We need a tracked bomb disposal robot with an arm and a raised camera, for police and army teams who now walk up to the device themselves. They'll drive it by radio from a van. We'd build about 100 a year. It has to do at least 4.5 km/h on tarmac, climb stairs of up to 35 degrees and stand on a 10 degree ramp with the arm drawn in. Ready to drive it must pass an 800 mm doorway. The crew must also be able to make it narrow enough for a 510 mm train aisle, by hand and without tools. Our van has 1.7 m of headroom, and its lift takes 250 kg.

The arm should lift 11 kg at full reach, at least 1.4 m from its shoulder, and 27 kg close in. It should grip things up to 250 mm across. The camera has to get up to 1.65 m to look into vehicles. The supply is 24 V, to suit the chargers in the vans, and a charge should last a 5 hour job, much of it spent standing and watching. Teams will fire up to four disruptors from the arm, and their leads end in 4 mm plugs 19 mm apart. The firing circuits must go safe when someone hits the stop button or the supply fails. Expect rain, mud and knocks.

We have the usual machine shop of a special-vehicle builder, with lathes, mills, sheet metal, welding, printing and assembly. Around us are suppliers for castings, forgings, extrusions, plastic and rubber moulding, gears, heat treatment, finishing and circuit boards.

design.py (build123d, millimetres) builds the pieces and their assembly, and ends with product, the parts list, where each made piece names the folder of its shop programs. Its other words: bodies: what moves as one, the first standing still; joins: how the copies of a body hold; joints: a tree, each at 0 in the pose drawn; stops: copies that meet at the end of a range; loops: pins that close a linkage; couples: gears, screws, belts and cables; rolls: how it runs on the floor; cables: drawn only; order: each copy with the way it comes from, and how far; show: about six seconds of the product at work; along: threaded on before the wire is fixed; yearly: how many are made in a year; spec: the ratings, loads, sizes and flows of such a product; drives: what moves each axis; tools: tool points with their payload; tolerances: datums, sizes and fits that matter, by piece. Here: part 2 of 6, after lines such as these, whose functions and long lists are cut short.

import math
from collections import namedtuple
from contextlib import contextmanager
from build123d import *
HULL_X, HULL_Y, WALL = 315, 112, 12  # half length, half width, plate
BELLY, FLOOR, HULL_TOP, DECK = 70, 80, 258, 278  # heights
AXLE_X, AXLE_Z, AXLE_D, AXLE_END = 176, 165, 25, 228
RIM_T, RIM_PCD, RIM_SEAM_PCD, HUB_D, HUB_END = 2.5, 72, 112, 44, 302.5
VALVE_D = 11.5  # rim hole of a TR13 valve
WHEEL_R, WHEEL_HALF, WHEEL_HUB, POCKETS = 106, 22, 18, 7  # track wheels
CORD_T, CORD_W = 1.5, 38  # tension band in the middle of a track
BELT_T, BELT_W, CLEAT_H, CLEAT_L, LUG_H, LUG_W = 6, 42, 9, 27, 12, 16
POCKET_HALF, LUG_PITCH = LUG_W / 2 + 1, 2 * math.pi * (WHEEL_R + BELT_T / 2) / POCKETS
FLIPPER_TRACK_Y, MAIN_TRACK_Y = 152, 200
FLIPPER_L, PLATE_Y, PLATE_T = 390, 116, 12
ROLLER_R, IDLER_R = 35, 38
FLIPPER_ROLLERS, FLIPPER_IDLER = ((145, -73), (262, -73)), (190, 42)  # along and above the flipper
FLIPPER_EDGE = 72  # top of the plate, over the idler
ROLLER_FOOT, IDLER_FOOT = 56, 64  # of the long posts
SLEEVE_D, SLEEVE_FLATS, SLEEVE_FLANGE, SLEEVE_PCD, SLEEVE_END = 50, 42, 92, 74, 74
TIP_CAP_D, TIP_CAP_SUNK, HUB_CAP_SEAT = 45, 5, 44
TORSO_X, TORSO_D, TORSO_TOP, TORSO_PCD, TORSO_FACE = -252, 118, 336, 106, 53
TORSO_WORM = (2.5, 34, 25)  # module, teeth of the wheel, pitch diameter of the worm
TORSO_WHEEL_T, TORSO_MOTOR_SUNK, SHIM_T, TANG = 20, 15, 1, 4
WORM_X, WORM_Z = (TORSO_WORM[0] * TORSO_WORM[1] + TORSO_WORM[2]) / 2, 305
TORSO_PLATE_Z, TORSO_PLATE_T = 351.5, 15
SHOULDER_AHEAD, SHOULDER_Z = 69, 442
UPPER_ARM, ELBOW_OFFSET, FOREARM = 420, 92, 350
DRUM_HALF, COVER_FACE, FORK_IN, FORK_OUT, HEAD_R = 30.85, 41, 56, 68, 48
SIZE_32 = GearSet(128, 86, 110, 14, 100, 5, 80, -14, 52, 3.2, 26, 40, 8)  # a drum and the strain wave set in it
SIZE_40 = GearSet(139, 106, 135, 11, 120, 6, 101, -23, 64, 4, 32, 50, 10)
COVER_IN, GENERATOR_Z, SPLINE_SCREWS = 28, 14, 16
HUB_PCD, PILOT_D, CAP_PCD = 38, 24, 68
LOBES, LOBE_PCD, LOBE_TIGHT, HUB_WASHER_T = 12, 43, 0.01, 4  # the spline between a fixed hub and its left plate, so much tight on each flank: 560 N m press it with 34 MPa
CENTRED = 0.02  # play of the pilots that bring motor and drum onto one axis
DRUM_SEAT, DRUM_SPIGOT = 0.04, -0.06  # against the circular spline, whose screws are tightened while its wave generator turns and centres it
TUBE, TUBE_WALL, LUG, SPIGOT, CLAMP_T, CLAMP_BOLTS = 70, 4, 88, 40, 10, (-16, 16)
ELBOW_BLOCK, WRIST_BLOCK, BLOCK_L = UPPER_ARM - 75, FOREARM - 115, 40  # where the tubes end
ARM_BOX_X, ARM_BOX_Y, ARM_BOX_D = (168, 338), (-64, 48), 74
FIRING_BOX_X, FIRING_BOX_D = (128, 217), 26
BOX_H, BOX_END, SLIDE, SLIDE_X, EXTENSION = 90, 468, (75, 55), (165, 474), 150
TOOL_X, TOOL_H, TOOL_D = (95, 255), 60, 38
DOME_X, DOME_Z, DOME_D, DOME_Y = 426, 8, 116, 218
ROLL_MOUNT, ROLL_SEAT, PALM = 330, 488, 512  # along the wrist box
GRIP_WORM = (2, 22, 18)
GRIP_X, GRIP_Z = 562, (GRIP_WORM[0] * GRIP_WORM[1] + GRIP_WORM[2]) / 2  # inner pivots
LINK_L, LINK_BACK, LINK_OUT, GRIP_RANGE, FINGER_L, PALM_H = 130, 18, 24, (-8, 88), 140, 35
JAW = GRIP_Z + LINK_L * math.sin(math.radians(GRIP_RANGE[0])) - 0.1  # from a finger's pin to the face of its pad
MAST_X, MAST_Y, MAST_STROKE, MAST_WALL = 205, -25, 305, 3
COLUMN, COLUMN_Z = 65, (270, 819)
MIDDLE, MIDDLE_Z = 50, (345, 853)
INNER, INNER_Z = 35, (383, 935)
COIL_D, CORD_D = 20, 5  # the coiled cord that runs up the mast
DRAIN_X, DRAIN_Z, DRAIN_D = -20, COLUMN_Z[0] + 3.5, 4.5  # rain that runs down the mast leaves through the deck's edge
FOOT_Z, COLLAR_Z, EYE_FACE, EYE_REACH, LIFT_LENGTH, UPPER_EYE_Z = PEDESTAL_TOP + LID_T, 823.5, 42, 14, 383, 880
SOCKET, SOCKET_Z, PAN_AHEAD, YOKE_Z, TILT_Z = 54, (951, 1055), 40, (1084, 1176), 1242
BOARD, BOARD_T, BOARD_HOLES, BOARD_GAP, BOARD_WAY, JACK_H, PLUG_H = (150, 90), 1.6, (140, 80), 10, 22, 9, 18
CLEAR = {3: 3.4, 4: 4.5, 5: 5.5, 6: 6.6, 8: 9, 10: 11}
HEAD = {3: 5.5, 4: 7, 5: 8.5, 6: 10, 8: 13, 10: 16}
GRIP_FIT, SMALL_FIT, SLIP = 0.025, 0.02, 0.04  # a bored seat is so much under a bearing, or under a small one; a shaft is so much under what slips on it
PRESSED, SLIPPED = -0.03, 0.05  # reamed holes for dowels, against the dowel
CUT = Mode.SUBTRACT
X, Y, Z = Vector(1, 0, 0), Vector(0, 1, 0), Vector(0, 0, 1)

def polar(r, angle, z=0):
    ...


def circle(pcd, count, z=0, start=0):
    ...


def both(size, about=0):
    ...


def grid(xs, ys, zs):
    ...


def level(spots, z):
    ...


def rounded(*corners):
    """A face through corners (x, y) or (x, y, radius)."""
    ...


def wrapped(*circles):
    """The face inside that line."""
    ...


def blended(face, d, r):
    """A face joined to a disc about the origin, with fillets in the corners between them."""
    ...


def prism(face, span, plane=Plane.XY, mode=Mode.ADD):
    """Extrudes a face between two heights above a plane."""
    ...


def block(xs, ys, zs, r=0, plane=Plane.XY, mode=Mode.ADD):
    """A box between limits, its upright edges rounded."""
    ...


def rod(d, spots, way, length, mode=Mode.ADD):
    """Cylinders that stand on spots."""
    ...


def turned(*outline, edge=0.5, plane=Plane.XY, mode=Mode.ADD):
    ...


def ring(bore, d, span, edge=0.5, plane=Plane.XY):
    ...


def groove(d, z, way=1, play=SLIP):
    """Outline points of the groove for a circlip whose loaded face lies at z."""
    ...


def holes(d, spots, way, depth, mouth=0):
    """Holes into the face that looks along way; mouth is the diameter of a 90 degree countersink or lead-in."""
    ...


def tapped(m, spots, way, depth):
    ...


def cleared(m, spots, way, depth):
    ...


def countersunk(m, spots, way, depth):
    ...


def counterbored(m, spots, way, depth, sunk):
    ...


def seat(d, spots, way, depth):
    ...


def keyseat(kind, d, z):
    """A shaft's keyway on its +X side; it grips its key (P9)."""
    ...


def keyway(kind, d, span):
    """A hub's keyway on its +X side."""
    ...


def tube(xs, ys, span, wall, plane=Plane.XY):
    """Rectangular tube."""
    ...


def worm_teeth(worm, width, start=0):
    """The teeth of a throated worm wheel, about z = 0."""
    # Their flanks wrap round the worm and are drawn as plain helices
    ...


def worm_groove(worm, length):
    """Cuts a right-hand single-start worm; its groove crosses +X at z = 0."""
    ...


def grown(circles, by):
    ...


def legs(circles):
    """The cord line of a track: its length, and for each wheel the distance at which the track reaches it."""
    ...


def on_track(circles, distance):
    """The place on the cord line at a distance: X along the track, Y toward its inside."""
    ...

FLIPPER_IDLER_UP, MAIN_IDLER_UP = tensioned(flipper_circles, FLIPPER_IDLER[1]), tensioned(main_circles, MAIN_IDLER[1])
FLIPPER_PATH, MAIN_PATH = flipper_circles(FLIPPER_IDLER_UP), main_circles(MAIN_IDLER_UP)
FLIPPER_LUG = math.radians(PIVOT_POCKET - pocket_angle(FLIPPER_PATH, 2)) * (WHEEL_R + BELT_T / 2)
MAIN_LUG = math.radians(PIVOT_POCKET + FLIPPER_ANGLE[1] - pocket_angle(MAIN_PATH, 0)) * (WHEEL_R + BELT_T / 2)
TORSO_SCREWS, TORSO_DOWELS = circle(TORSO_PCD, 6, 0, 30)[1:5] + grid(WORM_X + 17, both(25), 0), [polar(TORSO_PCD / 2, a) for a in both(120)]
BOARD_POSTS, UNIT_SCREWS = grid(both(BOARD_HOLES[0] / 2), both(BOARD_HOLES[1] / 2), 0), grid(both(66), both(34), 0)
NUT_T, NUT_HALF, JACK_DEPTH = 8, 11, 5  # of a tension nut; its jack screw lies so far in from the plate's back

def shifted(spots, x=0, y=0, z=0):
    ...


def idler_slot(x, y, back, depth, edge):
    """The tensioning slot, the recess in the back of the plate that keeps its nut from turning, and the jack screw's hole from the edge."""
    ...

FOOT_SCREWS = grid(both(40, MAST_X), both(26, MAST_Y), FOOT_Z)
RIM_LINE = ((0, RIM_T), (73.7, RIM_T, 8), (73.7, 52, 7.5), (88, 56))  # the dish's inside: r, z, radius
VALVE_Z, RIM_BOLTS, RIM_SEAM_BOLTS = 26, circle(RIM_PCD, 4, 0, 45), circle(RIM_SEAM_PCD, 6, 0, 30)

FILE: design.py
def make_rim_half():
    (r0, z0), (r1, _, heel), (_, z1, lip), (r2, z2) = RIM_LINE
    slope = math.atan2(z2 - z1, r2 - r1)
    under = (r2 + RIM_T * math.sin(slope), z2 - RIM_T * math.cos(slope))
    corner = (r1 + RIM_T, under[1] - (under[0] - r1 - RIM_T) * math.tan(slope), lip - RIM_T)
    with BuildPart() as rim:
        revolve(Plane.XZ * rounded((HUB_D / 2 + 0.2, 0), (r1 + RIM_T, 0, heel + RIM_T), corner, under, *RIM_LINE[:0:-1], (HUB_D / 2 + 0.2, z0)), Axis.Z)  # 6 inch bead seat
        cleared(8, RIM_BOLTS + RIM_SEAM_BOLTS, -Z, RIM_T)
        holes(VALVE_D, [(r1 + 2 * RIM_T, 0, VALVE_Z)], X, 3 * RIM_T)
    return rim.part


def flipper_plate(hand):
    """X from the pivot to the tip; hand is 1 where +Y is up."""
    top = PLATE_Y + PLATE_T
    outline = ((0, 0, 62), *((x, y, 22) for x, y in FLIPPER_ROLLERS), (FLIPPER_L, 0, 44), (FLIPPER_IDLER[0], FLIPPER_EDGE - 26, 26))
    with BuildPart() as plate:
        prism(wrapped(*[(x, hand * y, r) for x, y, r in outline][::hand]), (PLATE_Y, top))
        seat(SLEEVE_FLANGE, [(0, 0, PLATE_Y)], -Z, 6)
        holes(42, [(0, 0, top)], Z, PLATE_T)
        seat(AXLE_D, [(FLIPPER_L, 0, top)], Z, PLATE_T)
        holes(TIP_CAP_D + 1, [(FLIPPER_L, 0, PLATE_Y)], -Z, TIP_CAP_SUNK)
        idler_slot(FLIPPER_IDLER[0], hand * FLIPPER_IDLER_UP, PLATE_Y, PLATE_T, hand * FLIPPER_EDGE)
        countersunk(6, circle(SLEEVE_PCD, 6, top, 30), Z, PLATE_T)
        holes(8 + SLIPPED, circle(SLEEVE_PCD, 6, top), Z, PLATE_T)
        tapped(8, [(x, hand * y, top) for x, y in FLIPPER_ROLLERS], Z, PLATE_T)
    return plate.part


def make_flipper_plate_a():
    return flipper_plate(1)


def make_flipper_plate_b():
    return flipper_plate(-1)


TIP_BEARING = (FLIPPER_TRACK_Y - POCKET_HALF, FLIPPER_TRACK_Y - POCKET_HALF + 20.6)  # its faces


def make_tip_cap():  # sunk in the plate's inner face, so that the tip passes the arm; its screw draws the tip axle tight
    with BuildPart() as cap:
        ring(CLEAR[8], TIP_CAP_D, (PLATE_Y - 0.5, PLATE_Y + TIP_CAP_SUNK))
        countersunk(8, [(0, 0, PLATE_Y - 0.5)], -Z, TIP_CAP_SUNK + 0.5)
    return cap.part


def make_tip_axle():  # stands still
    d, start, foot, (near, far) = AXLE_D - SLIP, PLATE_Y + TIP_CAP_SUNK + 0.5, PLATE_Y + PLATE_T, TIP_BEARING
    with BuildPart() as axle:
        turned((0, start), (d, start), (d, foot), (60, foot), (60, foot + 5), (32, foot + 5), (32, near), (d, near), *groove(AXLE_D, far), (d, far + 3.5), (0, far + 3.5))
        tapped(8, [(0, 0, start)], -Z, 24)
    return axle.part


def make_hub_cap():  # is levered off to reach the tip wheel's circlip
    with BuildPart() as cap:
        turned((0, WHEEL_HUB + 6), (36, WHEEL_HUB + 6), (36, WHEEL_HUB - 5.5), (HUB_CAP_SEAT + 0.08, WHEEL_HUB - 5.5), (HUB_CAP_SEAT + 0.08, WHEEL_HUB), (52, WHEEL_HUB), (52, WHEEL_HUB + 11, 1.5), (0, WHEEL_HUB + 11))
    return cap.part


CLIP_GROOVE = (37, -9.55, -7.95)  # DIN 472 for a bore of 35: the circlip that keeps a roller or an idler on its bearing
ROLLER_BORE = ((24, 10), (30, 10), (30, 7.95), (35 - GRIP_FIT, 7.95), (35 - GRIP_FIT, CLIP_GROOVE[2], 0), (CLIP_GROOVE[0], CLIP_GROOVE[2]), CLIP_GROOVE[:2], (35 - GRIP_FIT, CLIP_GROOVE[1], 0))  # bearing 3202


def make_roller():
    """z = 0 is the middle of its track; the groove lets the lugs pass."""
    d, w, gap = 2 * ROLLER_R, BELT_W / 2, LUG_W / 2 + 1.5
    with BuildPart() as roller:
        turned((35 - GRIP_FIT, -w), (d, -w), (d, -gap, 0), (44, -gap), (44, gap), (d, gap, 0), (d, w), (24, w), *ROLLER_BORE)
    return roller.part


def make_idler():
    d, w = 2 * IDLER_R, BELT_W / 2 + 0.5
    with BuildPart() as idler:
        turned((35 - GRIP_FIT, -w - 2), (86, -w - 2), (86, -w, 0), (d, -w), (d, w), (96, w, 0), (96, w + 4.5), (76, w + 4.5), (56, w), (24, w), *ROLLER_BORE)
    return idler.part


CAP_RING, CAP_GROOVE = (21.5, 1.5), (21.6, 2)  # O-ring of an idler's cap: bore, cord; its groove: diameter, width
CAP_RING_Z = BELT_W / 2 - 1.5


def make_idler_cap():  # is pushed in by hand on its O-ring, and levered off to reach the idler's bolt: slackened to set the track's tension, taken out to change the track
    w, spigot, root, (low, high) = BELT_W / 2 + 0.5, 23.9, CAP_GROOVE[0], both(CAP_GROOVE[1] / 2, CAP_RING_Z)
    with BuildPart() as cap:
        turned((0, w - 4), (spigot, w - 4), (spigot, low, 0.1), (root, low), (root, high), (spigot, high, 0.1), (spigot, w), (38, w), (38, w + 6, 1), (0, w + 6))
    return cap.part


def post(length, foot):
    """Carries a roller's bearing; z = 0 is the middle of the track. A long one stands on a wide foot, which its bolt keeps from lifting."""
    shank = ((foot, 5 - length), (34, 10 - length), (34, -26), (28, -26)) if foot > 28 else ()
    with BuildPart() as stub:
        turned((9, -length), (foot, -length), *shank, (28, -10), (21, -10), (21, -7.95), (14.97, -7.95), (14.97, 7.6), (9, 7.6))
    return stub.part


def make_flipper_post():
    return post(FLIPPER_TRACK_Y - PLATE_Y - PLATE_T, 28)


def make_roller_post():
    return post(MAIN_TRACK_Y - HULL_Y - PLATE_T, ROLLER_FOOT)


def make_idler_post():
    return post(MAIN_TRACK_Y - HULL_Y, IDLER_FOOT)


def make_tension_nut():
    with BuildPart() as nut:
        block(both(7.8), both(NUT_HALF), (0, NUT_T), 4.5)
        tapped(8, [(0, 0, NUT_T)], Z, NUT_T)
    return nut.part


def make_cord(circles):  # the endless aramid band that takes a track's pull
    with BuildPart() as band:
        prism(wrapped(*grown(circles, (BELT_T + CORD_T) / 2)), both(CORD_W / 2))
        prism(wrapped(*grown(circles, (BELT_T - CORD_T) / 2)), both(CORD_W / 2), mode=CUT)
    return band.part


def track(circles, first_lug):
    """A belt moulded over its band, with cleats outside and a drive lug under every second cleat. The mould's ribs that carry the band leave a notch between two lugs."""
    # Its mould has the shape of its run, and isn't round
    cleat = rounded((-CLEAT_L / 2 - 1, 0), (-CLEAT_L / 2 + 1, 0.1 - BELT_T / 2 - CLEAT_H, 1.5), (CLEAT_L / 2 - 1, 0.1 - BELT_T / 2 - CLEAT_H, 1.5), (CLEAT_L / 2 + 1, 0))
    lug = rounded((-12, 0), (12, 0), (8, BELT_T / 2 + LUG_H), (-8, BELT_T / 2 + LUG_H))
    notch = rounded((-1, CORD_T / 2 - 0.05), (1, CORD_T / 2 - 0.05), (2, BELT_T / 2 + 1), (-2, BELT_T / 2 + 1))
    count = round(legs(circles)[0] / LUG_PITCH)
    with BuildPart() as belt:
        extrude([on_track(circles, first_lug + k * LUG_PITCH / 2) * Pos(0, 0, -BELT_W / 2) * cleat for k in range(2 * count)], BELT_W, dir=Z)
        prism(wrapped(*grown(circles, BELT_T)), both(BELT_W / 2))
        prism(wrapped(*circles), both(BELT_W / 2), mode=CUT)
        extrude([on_track(circles, first_lug + k * LUG_PITCH) * Pos(0, 0, -LUG_W / 2) * lug for k in range(count)], LUG_W, dir=Z)
        add(make_cord(circles), mode=CUT)
        extrude([on_track(circles, first_lug + (k + 0.5) * LUG_PITCH) * Pos(0, 0, -BELT_W / 2) * notch for k in range(count)], BELT_W, dir=Z, mode=CUT)
    return belt.part


def make_flipper_track():
    return track(FLIPPER_PATH, FLIPPER_LUG)


def make_main_track():
    return track(MAIN_PATH, MAIN_LUG)


# ---------------------------------------------------------------- torso (z from the floor, about the torso's axis)

TORSO_CONES = (HULL_TOP + 14.5, TORSO_TOP - 14.5)  # inner faces of the two taper roller bearings
WORM_UNITS = {-1: (26, 21, 30), 1: (22, 18, 6)}  # gear motor on the left, brake on the right: half width and half pitch of the square flange, and its thickness
WORM_FLANGES = {side: grid(both(pitch, WORM_X), side * TORSO_FACE, both(pitch, WORM_Z)) for side, (_, pitch, _) in WORM_UNITS.items()}
TORSO_PLATE_PCD, SHOULDER_SCREWS, SHOULDER_DOWELS = 64, (-27, -57, -87), (-9, -105)
TORSO_PLATE_DOWELS = grid([-SHOULDER_AHEAD - x for x in SHOULDER_DOWELS], -FORK_IN, TORSO_PLATE_Z + TORSO_PLATE_T / 2)
SEAL_T = 0.3  # of the ring that covers the upper bearing
CONE_FACE, CAGE_ROOM = 46, 4  # what bears on the small face of a cone 32008 is no wider, for so far, and clears its cage


def make_torso_housing():  # packed with worm gear grease
    with BuildPart() as housing:
        prism(blended(rounded((0, -TORSO_FACE), (WORM_X + 26, -TORSO_FACE, 2), (WORM_X + 26, TORSO_FACE, 2), (0, TORSO_FACE)), TORSO_D, 12), (DECK, TORSO_TOP))
        holes(94, [(0, 0, DECK)], -Z, WORM_Z + TORSO_WHEEL_T / 2 + 1 - DECK)  # room for the wheel
        holes(61, [(0, 0, TORSO_TOP)], Z, TORSO_TOP - DECK)
        seat(68 - GRIP_FIT, [(0, 0, TORSO_TOP)], Z, 14.5)
        holes(32, [(WORM_X, TORSO_FACE, WORM_Z)], Y, 2 * TORSO_FACE)  # worm and bearings 7002
        holes(43.4, [(WORM_X, -TORSO_FACE - 3, WORM_Z)], -Y, TORSO_MOTOR_SUNK + 3.2)
        tapped(6, level(TORSO_SCREWS, DECK), -Z, 15)
        holes(5 + PRESSED, level(TORSO_DOWELS, DECK), -Z, 10)
        for side in (-1, 1):
            tapped(4, WORM_FLANGES[side], Y * side, 12.5)
    return housing.part


def make_torso_shaft():  # hollow, for the arm's cables
    low, flange = HULL_TOP - 15, TORSO_TOP + 4.5 + SEAL_T
    with BuildPart() as shaft:
        turned((25, low, 1.5), (40, low, 1.2), (40, low + 10), (37.5, low + 10), (37.5, low + 13), (40, low + 13, 0), (40, flange), (52, flange), (52, flange + 1), (82, flange + 1),
               (82, TORSO_PLATE_Z), (35.92, TORSO_PLATE_Z), (35.92, TORSO_PLATE_Z + 6), (25, TORSO_PLATE_Z + 6, 1.5))
        tapped(8, circle(TORSO_PLATE_PCD, 6, TORSO_PLATE_Z, 30), Z, TORSO_PLATE_Z - flange - 1)
        keyseat("torso", 40, WORM_Z - 6)
    return shaft.part


def make_torso_wheel():  # its hubs space the bearings, with a shim that is peeled until they have 0.03 of preload
    low, top = span = (TORSO_CONES[0] + SHIM_T - WORM_Z, TORSO_CONES[1] - WORM_Z)
    with BuildPart() as wheel:
        worm_teeth(TORSO_WORM, TORSO_WHEEL_T)
        ring(40.06, CONE_FACE, span)
        ring(40.06, 54, (low + CAGE_ROOM, top - CAGE_ROOM))
        holes(40.06, [(0, 0, TORSO_WHEEL_T)], Z, 2 * TORSO_WHEEL_T)
        keyway("torso", 40, span)
    return wheel.part


Worm = namedtuple("Worm", "kind length journal shoulder ends slots")
TORSO_SCREW = Worm(TORSO_WORM, 30, 15.01, (12 + TORSO_MOTOR_SUNK - TORSO_FACE, TORSO_FACE - 12), (3.5 + TORSO_MOTOR_SUNK - TORSO_FACE, TORSO_FACE - 3.5), 2)


def worm(kind, length, journal, shoulder, ends, slots):
    """A case-hardened worm between two shoulders; a slot in its -Z end takes the tang of the motor's shaft, and a second one that of a brake."""
    module, _, d = kind
    root, tip = d - 2.4 * module - 0.2, d + 2 * module
    with BuildPart() as shaft:
        turned((0, ends[0]), (journal, ends[0]), (journal, shoulder[0]), (root, shoulder[0]), (root, -length / 2), (tip, -length / 2, 0), (tip, length / 2, 0), (root, length / 2),
               (root, shoulder[1]), (journal, shoulder[1]), (journal, ends[1]), (0, ends[1]))
        worm_groove(kind, length)
        for end in ends[:slots]:
            block(both(journal), both(TANG / 2), both(7, end), mode=CUT)
    return shaft.part


def make_torso_worm():
    return worm(*TORSO_SCREW)


def make_torso_plate():
    top = TORSO_PLATE_Z + TORSO_PLATE_T
    with BuildPart() as plate:
        block((-SHOULDER_AHEAD - 10, 45), both(FORK_IN), (TORSO_PLATE_Z, top), 2)
        seat(36, [(0, 0, TORSO_PLATE_Z)], -Z, TORSO_PLATE_T)
        countersunk(8, circle(TORSO_PLATE_PCD, 6, top, 30), Z, TORSO_PLATE_T)
        for side in (-1, 1):
            tapped(8, grid([-SHOULDER_AHEAD - x for x in SHOULDER_SCREWS], side * FORK_IN, top - TORSO_PLATE_T / 2), Y * side, 17)
        holes(8 + PRESSED, TORSO_PLATE_DOWELS, -Y, 14)
    return plate.part


# ---------------------------------------------------------------- pitch joints

CLAMP_X = LUG + SPIGOT / 2
MOTOR_SCREWS, GEARBOX_T = grid(both(27), both(13), 0), 41
CAP_SCREWS = [polar(CAP_PCD / 2, a) for a in (72, 126, 180, 234, 288)]
CAP_WAY, ENCODER_LEADS = (44, 0, 22), {"shoulder": 3, "elbow": 3, "wrist": 6}  # the wrist's lead runs down the forearm in the open, and is sleeved
BLOCK_SCREWS, BLOCK_DOWELS = grid((10, 30), both(22), 0), grid(20, both(27), 0)
HUB_SCREWS, HUB_TIP = circle(30, 4), FORK_OUT - 0.5
FORK_DOWELS = {  # a left plate carries its joint's whole torque, from its spline to two dowels that are tight in both pieces
    "shoulder": grid(SHOULDER_DOWELS, TORSO_PLATE_Z + TORSO_PLATE_T / 2 - SHOULDER_Z, 0),
    "elbow": shifted(BLOCK_DOWELS, ELBOW_BLOCK - UPPER_ARM, ELBOW_OFFSET),
    "wrist": shifted(BLOCK_DOWELS, WRIST_BLOCK - FOREARM),
}
FORKS = {  # outline of the side plates, their screws, and how motor and cap are turned
    "shoulder": ([(-108, -30, 6), (-108, TORSO_PLATE_Z - SHOULDER_Z + 6, 6), (-6, TORSO_PLATE_Z - SHOULDER_Z + 6, 6)], grid(SHOULDER_SCREWS, TORSO_PLATE_Z + TORSO_PLATE_T / 2 - SHOULDER_Z, 0), 0, 160),
    "elbow": ([(-4, ELBOW_OFFSET + 29, 6), (ELBOW_BLOCK - UPPER_ARM + 6, ELBOW_OFFSET + 29, 6), (ELBOW_BLOCK - UPPER_ARM + 6, ELBOW_OFFSET - 29, 6)], shifted(BLOCK_SCREWS, ELBOW_BLOCK - UPPER_ARM, ELBOW_OFFSET), -84, -100),
    "wrist": ([(WRIST_BLOCK - FOREARM + 6, 29, 6), (WRIST_BLOCK - FOREARM + 6, -29, 6)], shifted(BLOCK_SCREWS, WRIST_BLOCK - FOREARM), 15, 110),
}
MOTOR_OFFSET = {"shoulder": 22, "elbow": -44, "wrist": -44}  # from the joint's axis to that of its motor
MOTOR_REACH = {"shoulder": 190, "elbow": 146, "wrist": 146}  # and to the motor's end
BLOCK_WAY, BLOCK_WAY_D = 25, 18  # two bores meet in a fork block, and lead cables from its tube to the left plate
SHOULDER_PLUG, WRIST_PLUG = (-72, -13), (WRIST_BLOCK + BLOCK_WAY - FOREARM, 0)
SHOULDER_OUTLET, SHOULDER_LOOP = 65, (200, 150)  # the plate's elbow points so many degrees up from ahead; the loop's legs, from plate and upper arm to their corners
FORK_PLUGS = {"shoulder": [SHOULDER_PLUG], "elbow": [], "wrist": [WRIST_PLUG]}
ENCODER_WAYS = {"shoulder": [(-52, -4)], "elbow": [(ELBOW_BLOCK + BLOCK_WAY - UPPER_ARM, ELBOW_OFFSET)], "wrist": []}  # where an encoder's lead goes through its plate
SHOULDER_WAY = (-SHOULDER_AHEAD, -40)  # in the right plate, for the motor's lead


def turned_by(spots, angle, z):
    return [polar(math.hypot(p[0], p[1]), math.degrees(math.atan2(p[1], p[0])) + angle, z) for p in spots]

def drum(size):
    """The joint's housing, with the lug and spigot that carry the next link."""
    r, half, neck = size.drum / 2, TUBE / 2, DRUM_HALF
    with BuildPart() as housing:
        rod(size.drum, [(0, 0, -DRUM_HALF)], Z, 2 * DRUM_HALF)
        block((0, LUG), both(half), both(DRUM_HALF))
        fillet([e for e in housing.edges().filter_by(Axis.Z) if abs(abs(e.center().Y) - half) < 0.01 and e.center().X < r], 12)
        prism(rounded((LUG, -neck), (LUG + SPIGOT - 1, -neck), (LUG + SPIGOT, 1 - neck), (LUG + SPIGOT, neck - 1), (LUG + SPIGOT - 1, neck), (LUG, neck)), both(DRUM_HALF))
        holes(size.room, [(0, 0, DRUM_HALF)], Z, 2 * DRUM_HALF)
        seat(size.spline + DRUM_SEAT, [(0, 0, DRUM_HALF)], Z, DRUM_HALF - size.spline_z)
        seat(size.spline + DRUM_SEAT, [(0, 0, -DRUM_HALF)], -Z, DRUM_HALF - COVER_IN)
        tapped(size.screw, circle(size.pcd, SPLINE_SCREWS, size.spline_z), Z, 17)
        tapped(size.screw, circle(size.pcd, SPLINE_SCREWS, -COVER_IN), -Z, 17)
        for side in (-1, 1):
            tapped(10, grid(CLAMP_X, side * neck, CLAMP_BOLTS), Y * side, 21)
        if size == SIZE_32:
            holes(6.5, level(TOOL_SCREWS[3:], -DRUM_HALF), -Z, 1.5)  # room for two screw tips of the tool mount
    return housing.part


def make_drum():
    return drum(SIZE_32)


def make_shoulder_drum():
    return drum(SIZE_40)


def drum_cover(size):
    """Z outward from the middle of the drum. Its spigot is turned with its bearing seat, and shares the bore of the circular spline."""
    seat_d, spigot = 72 - GRIP_FIT, size.spline + DRUM_SPIGOT
    with BuildPart() as cover:
        turned((seat_d, COVER_IN), (spigot, COVER_IN), (spigot, DRUM_HALF + 0.15), (size.drum, DRUM_HALF + 0.15), (size.drum, COVER_FACE, 1), (84, COVER_FACE), (84, FORK_IN - 1, 1),
               (66, FORK_IN - 1), (66, 52), (seat_d, 52))  # bearing 6910
        counterbored(size.screw, circle(size.pcd, SPLINE_SCREWS, COVER_FACE), Z, COVER_FACE - COVER_IN, size.screw + 0.5)
    return cover.part


def make_drum_cover():
    return drum_cover(SIZE_32)


def make_shoulder_cover():
    return drum_cover(SIZE_40)


HUB_NOSE = ((56, 40), (50.02, 40))  # for a bearing 6910


def lobed(grow=0):
    """The face of a spline with round teeth and gaps; a tooth stands on +X."""
    r, half = LOBE_PCD / 2, 90 / LOBES
    size = r * math.sin(math.radians(half))
    middles = [Vector(polar(r, 2 * half * k)) for k in range(2 * LOBES)]
    arcs = []
    for k, middle in enumerate(middles):
        way = -1 if k % 2 else 1
        ways = (middles[k - 1] - middle, middle * way, middles[(k + 1) % len(middles)] - middle)
        arcs.append(Edge.make_three_point_arc(*(middle + w.normalized() * (size + way * grow) for w in ways)))
    return Face(Wire(arcs))


def fixed_hub(size):  # holds the flexspline to the left plate; Z outward
    start, pilot, body, nose = -size.cup_z, size.bore - SLIP, size.boss + 2, HUB_NOSE[-1][0]
    with BuildPart() as hub:
        turned((19, start - 3), (pilot, start - 3), (pilot, start), (body - 2, start, 0), (body, start + 1, 0), (body, 39.2, 0), (56, 39.2, 0), *HUB_NOSE, (nose, HUB_TIP, 2), (19, HUB_TIP))
        prism((Face.make_rect(60, 60) - lobed()).face(), (FORK_IN, HUB_TIP), mode=CUT)
        tapped(size.cup_screw, circle(size.cup_pcd, 8, start, 22.5), -Z, 15)
        tapped(5, level(HUB_SCREWS, HUB_TIP), Z, 15)
    return hub.part


def make_hub_washer():  # its screws draw the hub's spline into the plate
    with BuildPart() as washer:
        ring(19, 48, (0, HUB_WASHER_T), 0)
        cleared(5, level(HUB_SCREWS, HUB_WASHER_T), Z, HUB_WASHER_T)
    return washer.part


def make_fixed_hub():
    return fixed_hub(SIZE_32)


def make_shoulder_hub():
    return fixed_hub(SIZE_40)


def make_trunnion():
    with BuildPart() as pin:
        turned((19, 36), (56, 36), *HUB_NOSE, (HUB_NOSE[-1][0], FORK_IN), (PILOT_D - CENTRED, FORK_IN), (PILOT_D - CENTRED, FORK_IN + 6), (19, FORK_IN + 6))
        tapped(6, circle(HUB_PCD, 4, FORK_IN, 45), Z, FORK_IN - 36)
    return pin.part


def make_sensor_rod():  # holds the wave generator on its shaft and turns the encoder's magnet; Z to the left
    with BuildPart() as stem:
        turned((0, -GENERATOR_Z - 10), (6, -GENERATOR_Z - 10, 0.8), (6, -GENERATOR_Z - 2, 0), (4.6, -GENERATOR_Z - 2), (4.6, -GENERATOR_Z), (18, -GENERATOR_Z), (18, 3 - GENERATOR_Z), (12, 3 - GENERATOR_Z), (12, 86),
               (6.05, 86, 0), (6.05, 83), (0, 83))
        for side in (-1, 1):
            block(sorted((side * 5, side * 7)), both(7), (78, 86), mode=CUT)  # flats for a 10 mm spanner
    return stem.part


def make_sensor_cap():
    """Z outward from the left plate; the encoder's lead leaves through its tail."""
    with BuildPart() as cap:
        body = wrapped((0, 0, 27), (40, -14, 4), (40, 14, 4))
        prism(blended(body, 80, 6.5), (0, 8))
        prism(body, (8, 34))
        holes(49, [(0, 0, 0)], -Z, 28)
        cleared(4, CAP_SCREWS, -Z, 8)
        tapped(3, grid(0, both(12), 28), -Z, 4.5)
        holes(9, [CAP_WAY], X, 22)
    return cap.part


def fork_plate(joint, side):
    """In the joint's frame; side is 1 on the right."""
    corners, screws, motor, cap = FORKS[joint]
    face, out, t = side * FORK_OUT, Z * side, FORK_OUT - FORK_IN
    with BuildPart() as plate:
        prism(wrapped((0, 0, HEAD_R), *corners), sorted((side * FORK_IN, face)))
        if side > 0:
            holes(PILOT_D, [(0, 0, face)], out, t)
            (cleared if joint == "shoulder" else countersunk)(8, level(screws, face), out, t)  # flush where the motor lies over them; the shoulder's are close to the edge
            countersunk(6, turned_by(circle(HUB_PCD, 4, 0, 45), motor, face), out, t)
            tapped(5, turned_by(MOTOR_SCREWS, motor, face), out, t)
            if joint == "shoulder":
                holes(11, [(*SHOULDER_WAY, face)], out, t)
        else:
            cleared(8, level(screws, face), out, t)
            prism(lobed(-LOBE_TIGHT), (face, -FORK_IN), mode=CUT)
            holes(8 + PRESSED, level(FORK_DOWELS[joint], face), out, t)
            tapped(4, turned_by(CAP_SCREWS, cap, face), out, t)
            tapped(16, level(FORK_PLUGS[joint], face), out, t)
            holes(7, level(ENCODER_WAYS[joint], face), out, t)
    return plate.part


def make_left_shoulder_plate():
    return fork_plate("shoulder", -1)


def make_right_shoulder_plate():
    return fork_plate("shoulder", 1)


def make_left_elbow_plate():
    return fork_plate("elbow", -1)


def make_right_elbow_plate():
    return fork_plate("elbow", 1)


def make_left_wrist_plate():
    return fork_plate("wrist", -1)


def make_right_wrist_plate():
    return fork_plate("wrist", 1)


def make_fork_block():
    """Ends a tube and takes the two side plates; X from the tube's end."""
    with BuildPart() as end:
        block(both(TUBE / 2), both(FORK_IN), (0, BLOCK_L), 2, Plane.YZ)
        block(both(DRUM_HALF), both(DRUM_HALF), (-SPIGOT, 0), 2, Plane.YZ)
        for side in (-1, 1):
            tapped(10, grid(-SPIGOT / 2, side * DRUM_HALF, CLAMP_BOLTS), Y * side, 21)
            tapped(8, level(BLOCK_SCREWS, side * FORK_IN), Z * side, 18)
        holes(8 + PRESSED, level(BLOCK_DOWELS, -FORK_IN), -Z, 14)
        holes(BLOCK_WAY_D, [(BLOCK_WAY, 0, -FORK_IN)], -Z, FORK_IN + BLOCK_WAY_D / 2 + 1)
        holes(BLOCK_WAY_D - 1, [(-SPIGOT, 0, 0)], -X, SPIGOT + BLOCK_WAY)
    return end.part


def make_clamp_plate():
    with BuildPart() as plate:
        block(both(15), both(30), (0, CLAMP_T), 3)
        cleared(10, grid(0, CLAMP_BOLTS, CLAMP_T), Z, CLAMP_T)
    return plate.part


def link_tube(end, height, clamps):
    tube(both(height / 2), both(TUBE / 2), (LUG, end), TUBE_WALL, Plane.YZ)
    for side in (-1, 1):
        cleared(10, grid(clamps, side * height / 2, CLAMP_BOLTS), Y * side, TUBE_WALL)


ARM_BOX_FEET, ARM_BOX_WAY, UPPER_PLUG = grid((215, 290), both(22), -TUBE / 2), (sum(ARM_BOX_X) / 2, sum(ARM_BOX_Y) / 2), 142
LEVER_AT, ELBOW_WAY = (190, -TUBE / 2, 22), (ARM_BOX_WAY[0] + 4, ARM_BOX_WAY[1], TUBE / 2)
ARM_BOX_FLOOR, LID_STANDOFF, FIRING_WAY_D = 7.4, 55, 22
SAFETY_AT, SAFETY_SCREWS = (162, 19, TUBE / 2 - TUBE_WALL), grid(both(20), 0, 0)  # the arming unit, inside the forearm
FIRING_BOX_FEET, FIRING_BOX_WAY = grid((FIRING_BOX_X[0] + 17, FIRING_BOX_X[0] + 53), 0, -TUBE / 2), (163, 0)  # the screws' tips stay short of the fork block's spigot


def make_upper_arm_tube():
    with BuildPart() as link:
        link_tube(ELBOW_BLOCK, TUBE, (CLAMP_X, ELBOW_BLOCK - SPIGOT / 2))
        tapped(4, ARM_BOX_FEET, -Z, TUBE_WALL)
        tapped(16, [(UPPER_PLUG, 0, -TUBE / 2)], -Z, TUBE_WALL)
        holes(BOARD_WAY, [(*ARM_BOX_WAY, -TUBE / 2)], -Z, TUBE_WALL)
        holes(11, [ELBOW_WAY], Z, TUBE_WALL)
        tapped(4, [LEVER_AT], -Y, TUBE_WALL)  # for the small lever
    return link.part


def make_forearm_tube():
    with BuildPart() as link:
        link_tube(WRIST_BLOCK, TUBE, (CLAMP_X, WRIST_BLOCK - SPIGOT / 2))
        tapped(4, FIRING_BOX_FEET, -Z, TUBE_WALL)
        holes(FIRING_WAY_D, [(*FIRING_BOX_WAY, -TUBE / 2)], -Z, TUBE_WALL)
        holes(9, [(*FIRING_BOX_WAY, TUBE / 2)], Z, TUBE_WALL)
        cleared(3, shifted(SAFETY_SCREWS, *SAFETY_AT[:2], TUBE / 2), Z, TUBE_WALL)
    return link.part


def corners_of(xs, ys, inset, z):
    return grid((xs[0] + inset, xs[1] - inset), (ys[0] + inset, ys[1] - inset), z)


ARM_BOX_TOP, FIRING_BOX_TOP = -TUBE / 2 - ARM_BOX_D, -TUBE / 2 - FIRING_BOX_D
ARM_BOX_PLUG = (ARM_BOX_X[1], -12, -92)
ARM_SOCKETS = grid(302, (ARM_BOX_Y[0] + 20, ARM_BOX_Y[1] - 20), ARM_BOX_TOP - 3)
LID_POSTS = shifted(BOARD_POSTS[:2], *ARM_BOX_WAY, ARM_BOX_TOP - 3)
LID_SCREWS = grid(225, (*both(40, ARM_BOX_WAY[1]), ARM_BOX_WAY[1]), ARM_BOX_TOP - 3) + grid(289, ARM_BOX_WAY[1], ARM_BOX_TOP - 3)
LEGENDS = grid(ARM_SOCKETS[0][0], both(13, ARM_BOX_WAY[1]), ARM_BOX_TOP - 4)
POSTS, POST_BUSH = grid([sum(FIRING_BOX_X) / 2 + k * 19 for k in (-1.5, -0.5, 0.5, 1.5)], both(9.5), FIRING_BOX_TOP - 3), 9  # each stands in the shoulder of its insulating collar


def make_arm_box():
    (x0, x1), (y0, y1) = ARM_BOX_X, ARM_BOX_Y
    with BuildPart() as box:
        block(ARM_BOX_X, ARM_BOX_Y, (ARM_BOX_TOP, -TUBE / 2), 3)
        block((x0 + 4.5, x1 - 4.5), (y0 + 4.5, y1 - 4.5), (ARM_BOX_TOP, -TUBE / 2 - ARM_BOX_FLOOR), 15, mode=CUT)
        tapped(4, corners_of(ARM_BOX_X, ARM_BOX_Y, 5, ARM_BOX_TOP), -Z, 10)
        cleared(4, ARM_BOX_FEET, Z, ARM_BOX_FLOOR)
        holes(BOARD_WAY, [(*ARM_BOX_WAY, -TUBE / 2)], Z, ARM_BOX_FLOOR)
        tapped(3, shifted(BOARD_POSTS, *ARM_BOX_WAY, -TUBE / 2), Z, ARM_BOX_FLOOR)
        tapped(16, [ARM_BOX_PLUG], X, 4.5)
    return box.part


def make_arm_box_lid():
    with BuildPart() as lid:
        block(ARM_BOX_X, ARM_BOX_Y, (ARM_BOX_TOP - 3, ARM_BOX_TOP), 3)
        cleared(4, corners_of(ARM_BOX_X, ARM_BOX_Y, 5, ARM_BOX_TOP), Z, 3)
        tapped(3, [(x + dx, y, z) for x, y, z in ARM_SOCKETS for dx in both(26)] + LID_SCREWS, -Z, 3)
        holes(9, ARM_SOCKETS, -Z, 3)
        cleared(3, LID_POSTS, -Z, 3)
    return lid.part


def name_plate(length, width):
    with BuildPart() as plate:
        block(both(length / 2), both(width / 2), (0, 1), 2)
    return plate.part


def make_rating_plate():
    return name_plate(30, 80)


def make_legend_plate():
    return name_plate(48, 14)


def make_head_tag():
    return name_plate(28, 10)


def make_firing_box():
    (x0, x1), ys = FIRING_BOX_X, both(33)
    with BuildPart() as box:
        block(FIRING_BOX_X, ys, (FIRING_BOX_TOP, -TUBE / 2), 3)
        block((x0 + 4, x1 - 4), both(29), (FIRING_BOX_TOP, -TUBE / 2 - 3), 12, mode=CUT)
        tapped(3, corners_of(FIRING_BOX_X, ys, 4.5, FIRING_BOX_TOP), -Z, 8)
        cleared(4, FIRING_BOX_FEET, Z, 3)
        holes(FIRING_WAY_D, [(*FIRING_BOX_WAY, -TUBE / 2)], Z, 3)
        tapped(16, [FIRING_PLUG], -X, 4)
        holes(9, [(FIRING_BOX_WAY[0], 33, FIRING_PLUG[2])], Y, 4)
    return box.part


FIRING_PLUG = (FIRING_BOX_X[0], 0, -TUBE / 2 - 14)


def make_firing_box_lid():
    with BuildPart() as lid:
        block(FIRING_BOX_X, both(33), (FIRING_BOX_TOP - 3, FIRING_BOX_TOP), 3)
        cleared(3, corners_of(FIRING_BOX_X, both(33), 4.5, FIRING_BOX_TOP), Z, 3)
        holes(POST_BUSH + 0.2, POSTS, -Z, 3)
    return lid.part


# ---------------------------------------------------------------- wrist box, extension and roll

TOOL_SCREWS = grid(215, (-19, 0, 19), -TUBE / 2) + grid(105, both(21), -TUBE / 2)
TOOL_GRIP, TOOL_WAY, TOP_PLUG = 26, 139, (139, BOX_H / 2, 0)
DOME_FEET = grid((DOME_X - 84, DOME_X - 63), BOX_H / 2, both(22))
REACH_EYE, REACH_Z, REACH_LENGTH = SLIDE_X[1] + 7, -47, 250  # the extension actuator: its rod's eye, its offset, pin to pin
REACH_FOOT = grid([REACH_EYE - REACH_LENGTH + dx for dx in (-19, 2)], BOX_H / 2, both(14))
NOSE_SCREWS_X, ROLL_RING_PCD = (SLIDE_X[1] - 30, SLIDE_X[1] - 12), 78
ROLL_NIP = 0.1  # the roll bearing stands so far out of its seat, and the roll ring presses its split outer ring shut
GUIDE_L, GUIDE_FLANGE, PLUG_FLANGE = 20, 4, 15
PLAY, SNUG = 0.25, 0.15  # on each side of a drawn tube: what slides on it, and what is fixed in or on it


def make_wrist_box():
    with BuildPart() as box:
        link_tube(BOX_END, BOX_H, (CLAMP_X,))
        tapped(4, TOOL_SCREWS, -Z, TUBE_WALL)
        holes(14, [(TOOL_WAY, 0, -TUBE / 2)], -Z, TUBE_WALL)
        tapped(16, [TOP_PLUG], Y, TUBE_WALL)
        tapped(4, DOME_FEET, Y, TUBE_WALL)
        tapped(4, REACH_FOOT, Y, TUBE_WALL)
        tapped(4, grid(BOX_END - GUIDE_L / 2, -BOX_H / 2, both(18)), -Y, TUBE_WALL)
    return box.part


def make_tool_mount():
    (x0, x1), back, face = TOOL_X, -TUBE / 2, -TUBE / 2 - TOOL_D
    with BuildPart() as mount:
        prism(rounded((x0, back), (x0, face, 2), (x1 - 26, face), (x1, back - 6), (x1, back)), both(TOOL_H / 2), Plane.XZ)
        cleared(4, level(TOOL_SCREWS, face), -Z, TOOL_D)
        holes(11, level(TOOL_SCREWS, face), -Z, TOOL_D - TOOL_GRIP)
        holes(30, [(TOOL_WAY + 20, 6, face)], -Z, 6, 36)  # a socket
        holes(14, [(TOOL_WAY + 20, 6, face)], -Z, 20)
        tapped(4, [(TOOL_WAY + 45, -10, face)], -Z, 12)  # for that tool's stop pin
        holes(18, [(TOOL_WAY, 0, back)], Z, 28)
        tapped(16, [(x0, 0, back - TOOL_D / 2)], -X, 14)
        holes(14.5, [(x0, 0, back - TOOL_D / 2)], -X, TOOL_WAY - x0)
    return mount.part


def make_actuator_foot():
    eye = REACH_EYE - REACH_LENGTH
    with BuildPart() as foot:
        block((eye - 26, eye + 9), (REACH_Z - 10, 21), (-BOX_H / 2 - 8, -BOX_H / 2), 4, Plane.XZ)
        cleared(4, REACH_FOOT, -Y, 8)
        tapped(6, [(eye, BOX_H / 2, REACH_Z)], -Y, 8)
    return foot.part


def mouth_guide(outer, wall, inner, inner_wall, m, screws):
    """Lines the mouth of a tube; Z out of the mouth. The tips of two screws keep it in."""
    with BuildPart() as guide:
        block(*(both(s / 2) for s in outer), (0, GUIDE_FLANGE), wall)
        block(*(both(s / 2 - wall - SNUG) for s in outer), (-GUIDE_L, 0), 1)
        block(*(both(s / 2 + PLAY) for s in inner), (-GUIDE_L, GUIDE_FLANGE), inner_wall + PLAY, mode=CUT)
        for spot, way in screws:
            cleared(m, [spot], way, 6)
    return guide.part


def tail_guide(outer, wall, inner, inner_wall, m, bore, ways=()):
    """Plugs the tail of a tube and slides in the next; Z into the tube. Screw tips in the outer tube pass through its ways."""
    with BuildPart() as guide:
        block(*(both(s / 2 - wall - PLAY) for s in outer), (-PLUG_FLANGE, 0), 2)
        for xs, ys in ways:
            block(xs, ys, (-PLUG_FLANGE, 0), 4.2, mode=CUT)
        block(*(both(s / 2 - inner_wall - SNUG) for s in inner), (0, GUIDE_L), 1)
        holes(bore, [(0, 0, GUIDE_L)], Z, GUIDE_L + PLUG_FLANGE, bore + 2)  # flared at both ends, for a coiled cord to slide through
        holes(bore, [(0, 0, -PLUG_FLANGE)], -Z, PLUG_FLANGE, bore + 6)
        for side in (-1, 1):
            cleared(m, [(side * (inner[0] / 2 - inner_wall - SNUG), 0, GUIDE_L / 2)], X * side, 4)
    return guide.part


def make_box_guide():
    return mouth_guide((BOX_H, TUBE), TUBE_WALL, SLIDE, TUBE_WALL, 4, [((TUBE_WALL + SNUG - BOX_H / 2, y, -GUIDE_L / 2), -X) for y in both(18)])


def make_slide_guide():
    top, left = BOX_H / 2 - TUBE_WALL - 1.5, TUBE_WALL + 1.5 - TUBE / 2
    return tail_guide((BOX_H, TUBE), TUBE_WALL, SLIDE, TUBE_WALL, 4, 36, (((top, top + 12), both(20)), (both(25), (left - 12, left))))


SLIDE_IN = [s / 2 - TUBE_WALL - SNUG for s in SLIDE]
SLIDE_SCREWS, ROLL_WAY, ROTOR_SCREW = (ROLL_MOUNT + 6, *NOSE_SCREWS_X), (-27.5, 7), 48


def make_slide_tube():
    with BuildPart() as slide:
        tube(both(SLIDE[0] / 2), both(SLIDE[1] / 2), SLIDE_X, TUBE_WALL, Plane.YZ)
        for side in (-1, 1):
            countersunk(4, grid(SLIDE_SCREWS, side * SLIDE[0] / 2, both(16)), Y * side, TUBE_WALL)
            tapped(4, [(SLIDE_X[0] + GUIDE_L / 2, side * SLIDE[0] / 2, 0)], Y * side, TUBE_WALL)
        holes(4.5, [(ROLL_MOUNT + ROTOR_SCREW, 0, -SLIDE[1] / 2)], -Z, TUBE_WALL)  # for the key of the slip ring's set screw
    return slide.part


def make_roll_mount():
    """Carries the roll motor and the slip ring. X up, Z forward"""
    with BuildPart() as mount:
        block(both(SLIDE_IN[0]), both(SLIDE_IN[1]), (0, 12), 2)
        holes(24, [(0, 0, 12)], Z, 12)
        countersunk(4, circle(35, 4, 12, 45), Z, 12)
        tapped(3, [(27, 0, 12)], Z, 12)
        holes(ROLL_WAY[1], [(ROLL_WAY[0], 0, 12)], Z, 12)
        for side in (-1, 1):
            tapped(4, grid(side * SLIDE_IN[0], both(16), 6), X * side, 9)
    return mount.part


def make_wrist_nose():
    """Closes the slide tube and holds the roll bearing; its ear takes the actuator's rod. X up, Z forward from the tube's end."""
    top, ear, face = BOX_H / 2, BOX_H / 2 + 8, ROLL_SEAT + 10 - ROLL_NIP - SLIDE_X[1]
    with BuildPart() as nose:
        plate = rounded((-top, -TUBE / 2, 4), (top - 10, -TUBE / 2, 5), (top - 10, REACH_Z - 9, 3), (ear, REACH_Z - 9, 3), (ear, -20, 3), (top, -14, 6), (top, TUBE / 2, 4), (-top, TUBE / 2, 4))
        prism(blended(plate, 86, 3.5), (0, 14))
        rod(86, [(0, 0, 14)], Z, face - 14)
        block(both(SLIDE_IN[0]), both(SLIDE_IN[1]), (-SPIGOT, 0), 2)
        holes(54, [(0, 0, face)], Z, face + SPIGOT)
        holes(62, [(0, 0, face)], Z, 14 - ROLL_NIP)
        seat(70, [(0, 0, face)], Z, 10 - ROLL_NIP)
        tapped(3, circle(ROLL_RING_PCD, 6, face), Z, 9)
        tapped(6, [(ear, REACH_Z, 7)], X, 13)
        for side in (-1, 1):
            tapped(4, grid(side * SLIDE_IN[0], both(16), [x - SLIDE_X[1] for x in NOSE_SCREWS_X]), X * side, 8.2)
    return nose.part


def make_roll_ring():
    with BuildPart() as keeper:
        ring(62, 86, (0, 5))
        countersunk(3, circle(ROLL_RING_PCD, 6, 5), Z, 5)
    return keeper.part


PALM_SCREWS = grid(both(9), both(27), 0)


def make_roll_spindle():
    """Hollow: the grip motor lies inside it. Z along the wrist box"""
    tail, body = ROLL_MOUNT + 14, ROLL_MOUNT + 55
    with BuildPart() as spindle:
        turned((0, tail), (20 - SLIP, tail), (20 - SLIP, body), (45 - SLIP, body), *groove(45, ROLL_SEAT, -1), (45 - SLIP, ROLL_SEAT + 10), (52, ROLL_SEAT + 10), (52, PALM - 8), (70, PALM - 8), (70, PALM),
               (38, PALM), (38, body + 12), (0, body + 12))
        tapped(5, level(PALM_SCREWS, PALM), Z, 8)
        holes(5.5, [(0, 14.5, body)], -Z, 12)
        block(both(12), both(3.55), (tail, tail + 11), mode=CUT)  # for the tang of the roll motor
    return spindle.part


# ---------------------------------------------------------------- gripper: X along the wrist box, Y across, Z square to the links

PALM_T, BRIDGE_X, BRIDGE_SCREW, GRIP_PLATE_T, WHEEL_T, BAR_T = 18, (586, 610), 16, 6, 14.8, 10
CAGE_T, BACKING_T = 3, 2.75  # needle cage with the thin washer that lies on the bridge; the thick washer that spans the worm's shoulder, at 240 MPa in a full grip
THRUST_T = CAGE_T + BACKING_T
GRIP_SCREW = Worm(GRIP_WORM, 24, 9.99, (PALM + PALM_T - GRIP_X, BRIDGE_X[0] - THRUST_T - GRIP_X), (PALM + 4 - GRIP_X, BRIDGE_X[0] + 9.5 - GRIP_X), 1)
GRIP_MOTOR_SCREWS = circle(30, 4, 0, 45)
PALM_PLATE_SCREWS = grid(PALM + PALM_T / 2, both(44), 0)
OUTER_PIVOTS, INNER_PIVOTS = grid(GRIP_X - LINK_BACK, both(GRIP_Z + LINK_OUT), 0), grid(GRIP_X, both(GRIP_Z), 0)
GRIP_TOP, DRIVE_PIN = PALM_H / 2 + GRIP_PLATE_T, 13
LINK_FACE, WEB_X, WEB_SCREWS = GRIP_TOP + 0.5, (44, 104), (52, 92)


def make_palm():
    """X square to the links, Z forward."""
    with BuildPart() as palm:
        block(both(PALM_H / 2), both(52), (0, PALM_T), 1)
        seat(22 - SMALL_FIT, [(0, 0, PALM_T)], Z, 6)  # bearing 71900
        holes(18, [(0, 0, PALM_T)], Z, PALM_T)
        cleared(3, level(GRIP_MOTOR_SCREWS, PALM_T), Z, PALM_T)
        cleared(5, level(PALM_SCREWS, PALM_T), Z, PALM_T)
        for side in (-1, 1):
            tapped(6, [(side * PALM_H / 2, y, PALM_T / 2) for _, y, _ in PALM_PLATE_SCREWS], X * side, 13.5)
    return palm.part


def make_worm_bridge():  # its face takes the thrust of the grip through a needle thrust bearing; frame as the palm
    length = BRIDGE_X[1] - BRIDGE_X[0]
    with BuildPart() as bridge:
        block(both(PALM_H / 2), both(13), (0, length), 1)
        seat(14 - SMALL_FIT, [(0, 0, 0)], -Z, 10.5)  # bearing HK1010
        tapped(6, [(PALM_H / 2, 0, BRIDGE_SCREW)], X, PALM_H)
    return bridge.part


def make_worm_shroud():
    """Holds the grease round the worm and keeps grit out; the wheels reach in through close slots. Frame as the palm, from its face"""
    module, count, d = GRIP_WORM
    length, middle = BRIDGE_X[0] - PALM - PALM_T - 0.2, GRIP_X - PALM - PALM_T
    with BuildPart() as shroud:
        block(both(PALM_H / 2 - 0.1), both(16), (0, length), 1)
        holes(d + 2 * module + 1.2, [(0, 0, length)], Z, length)
        holes(25, [(0, 0, length)], Z, THRUST_T + 0.5)
        holes(HEAD[3] + 1, GRIP_MOTOR_SCREWS, -Z, 3.6)
        rod(module * (count + 2.6) + 1.2, grid(-WHEEL_T / 2 - 0.4, both(GRIP_Z), middle), X, WHEEL_T + 0.8, CUT)
    return shroud.part


def make_gripper_plate():
    out = GRIP_Z + LINK_OUT
    with BuildPart() as plate:
        prism(wrapped((PALM + 4, -48, 4), (GRIP_X - LINK_BACK, -out, 10), (BRIDGE_X[1] - 7, -8, 7), (BRIDGE_X[1] - 7, 8, 7), (GRIP_X - LINK_BACK, out, 10), (PALM + 4, 48, 4)), (0, GRIP_PLATE_T))
        countersunk(6, level(PALM_PLATE_SCREWS + [(BRIDGE_X[0] + BRIDGE_SCREW, 0)], GRIP_PLATE_T), Z, GRIP_PLATE_T)
        holes(8 + PRESSED, INNER_PIVOTS, -Z, GRIP_PLATE_T)
        holes(8 + SLIPPED, OUTER_PIVOTS, -Z, GRIP_PLATE_T)
    return plate.part


def make_grip_worm():
    return worm(*GRIP_SCREW)


def make_grip_wheel():  # its teeth stand a quarter pitch off the link, so that it suits both fingers
    with BuildPart() as wheel:
        worm_teeth(GRIP_WORM, WHEEL_T, 90 / GRIP_WORM[1])
        holes(8 + SLIPPED, [(0, 0, WHEEL_T / 2)], Z, WHEEL_T)
        holes(6 + SLIPPED, [(DRIVE_PIN, 0, WHEEL_T / 2)], Z, WHEEL_T)
    return wheel.part


def make_inner_link():
    with BuildPart() as link:
        prism(wrapped((0, 0, 10), (LINK_L, 0, 9)), (0, BAR_T))
        holes(8 + SLIPPED, [(0, 0, BAR_T)], Z, BAR_T)
        holes(6 + PRESSED, [(DRIVE_PIN, 0, BAR_T)], Z, BAR_T)
        holes(8 + PRESSED, [(LINK_L, 0, BAR_T)], Z, BAR_T)
    return link.part


def make_outer_link():
    with BuildPart() as link:
        prism(wrapped((0, 0, 9), (LINK_L, 0, 9)), (0, GRIP_PLATE_T))
        holes(8 + SLIPPED, grid((0, LINK_L), 0, GRIP_PLATE_T), Z, GRIP_PLATE_T)
        countersunk(4, grid(WEB_SCREWS, 0, GRIP_PLATE_T), Z, GRIP_PLATE_T)
    return link.part


def make_link_web():
    """Joins the upper and the lower outer link."""
    with BuildPart() as web:
        block(WEB_X, both(5), both(LINK_FACE))
        for side in (-1, 1):
            tapped(4, grid(WEB_SCREWS, 0, side * LINK_FACE), Z * side, 10)
    return web.part


PAD_T, PAD_X, FINGER_H = 4, (62, FINGER_L - 8), 36


def make_finger():
    """About its inner pin, +Y outward."""
    face, back, heel = PAD_T - JAW, 11, (-LINK_BACK, LINK_OUT)
    with BuildPart() as finger:
        prism(rounded((16, face, 3), (FINGER_L, face), (FINGER_L, back - 6, 2), (FINGER_L - 10, back, 6), (52, back, 15), (22, LINK_OUT + 8, 12), (heel[0], LINK_OUT + 8), (heel[0], LINK_OUT - 8), (16, LINK_OUT - 8, 6)), both(FINGER_H / 2))
        rod(16, [(*heel, -GRIP_TOP)], Z, 2 * GRIP_TOP)
        prism(rounded((-9, -9, 8.9), (22, face + 1), (22, LINK_OUT), heel, (heel[0], LINK_OUT - 8), (-9, LINK_OUT - 8, 3.2)), both(WHEEL_T / 2 - 0.1))  # tongue between the inner links
        for side in (-1, 1):
            block((60, FINGER_L + 9), (back - 5, back + 20), sorted((side * 9, side * FINGER_H)), 8, mode=CUT)  # leaves a ribbed spine
        rod(12, [(x, back + 4, -9) for x in range(72, FINGER_L - 15, 13)], Z, 18, CUT)
        holes(8 + SLIPPED, [(0, 0, GRIP_TOP), (*heel, GRIP_TOP)], Z, 2 * GRIP_TOP)
    return finger.part


def make_finger_pad():
    with BuildPart() as pad:
        block(PAD_X, both(FINGER_H / 2), (0, PAD_T), 2)
        for x in range(PAD_X[0] + 5, PAD_X[1], 5):
            prism(rounded((x - 1, PAD_T), (x - 0.4, PAD_T - 1), (x + 0.4, PAD_T - 1), (x + 1, PAD_T)), both(FINGER_H / 2), Plane.XZ, CUT)  # ribs
    return pad.part


# ---------------------------------------------------------------- mast (about its axis, z from the floor)

FOOT_H, FLANGE_T = 18, 8
LOWER_EYE_Z, STRAP_T = FOOT_Z + FOOT_H / 2, 8
FLANGE_BOLTS, SOCKET_SCREWS = grid((-52, 22), both(44), 0), grid(both(19), both(19), 0)
KNOB_Z, EYE_BLOCK_GRIP, EYE_BLOCK_SCREWS = SOCKET_Z[1] - 18, 11, grid(0, INNER / 2, both(13, UPPER_EYE_Z))
STRAP_SCREWS = grid(0, EYE_FACE, (COLLAR_Z + 7, COLLAR_Z + 22))


def mast_tube(size, span):
    tube(both(size / 2), both(size / 2), span, MAST_WALL)


def make_column():
    with BuildPart() as column:
        mast_tube(COLUMN, COLUMN_Z)
        holes(DRAIN_D, [(DRAIN_X, -COLUMN / 2, DRAIN_Z)], -Y, MAST_WALL)
        for side in (-1, 1):
            tapped(3, [(side * COLUMN / 2, 0, COLUMN_Z[1] - GUIDE_L / 2)], X * side, MAST_WALL)
            cleared(5, [(side * COLUMN / 2, 0, LOWER_EYE_Z)], X * side, MAST_WALL)  # for the tips of the foot's screws
    return column.part

def make_middle_tube():
    with BuildPart() as stage:
        mast_tube(MIDDLE, MIDDLE_Z)
        for side in (-1, 1):
            tapped(3, [(side * MIDDLE / 2, 0, MIDDLE_Z[0] + GUIDE_L / 2)], X * side, MAST_WALL)
            cleared(4, [(side * MIDDLE / 2, 0, MIDDLE_Z[1] - GUIDE_L / 2)], X * side, MAST_WALL)  # for the tips of the collar's screws
    return stage.part


def make_inner_tube():
    with BuildPart() as stage:
        mast_tube(INNER, INNER_Z)
        for side in (-1, 1):
            tapped(3, [(side * INNER / 2, 0, INNER_Z[0] + GUIDE_L / 2)], X * side, MAST_WALL)
            cleared(4, [(side * INNER / 2, 0, INNER_Z[1] - 12)], X * side, MAST_WALL)
        cleared(5, EYE_BLOCK_SCREWS, Y, MAST_WALL)
    return stage.part


def mast_guide(outer, inner, m):
    return mouth_guide((outer, outer), MAST_WALL, (inner, inner), MAST_WALL, m, [((side * (outer / 2 - MAST_WALL - SNUG), 0, -GUIDE_L / 2), X * side) for side in (-1, 1)])


def make_column_guide():
    return mast_guide(COLUMN, MIDDLE, 3)


def make_middle_guide():
    return mast_guide(MIDDLE, INNER, 4)


def make_middle_shoe():
    return tail_guide((COLUMN, COLUMN), MAST_WALL, (MIDDLE, MIDDLE), MAST_WALL, 3, COIL_D + 10)


def make_inner_shoe():
    return tail_guide((MIDDLE, MIDDLE), MAST_WALL, (INNER, INNER), MAST_WALL, 3, COIL_D + 4)


def make_mast_foot():
    span = (FOOT_Z, FOOT_Z + FOOT_H)
    with BuildPart() as foot:
        block(both(46), both(EYE_FACE), span, 4)
        block(both(COLUMN / 2 + SNUG), both(COLUMN / 2 + SNUG), span, MAST_WALL + SNUG, mode=CUT)
        cleared(6, shifted(FOOT_SCREWS, -MAST_X, -MAST_Y), -Z, FOOT_H)
        tapped(6, [(0, -EYE_FACE, LOWER_EYE_Z)], -Y, EYE_FACE - COLUMN / 2)
        for side in (-1, 1):
            tapped(5, [(side * 46, 0, LOWER_EYE_Z)], X * side, 15)
    return foot.part
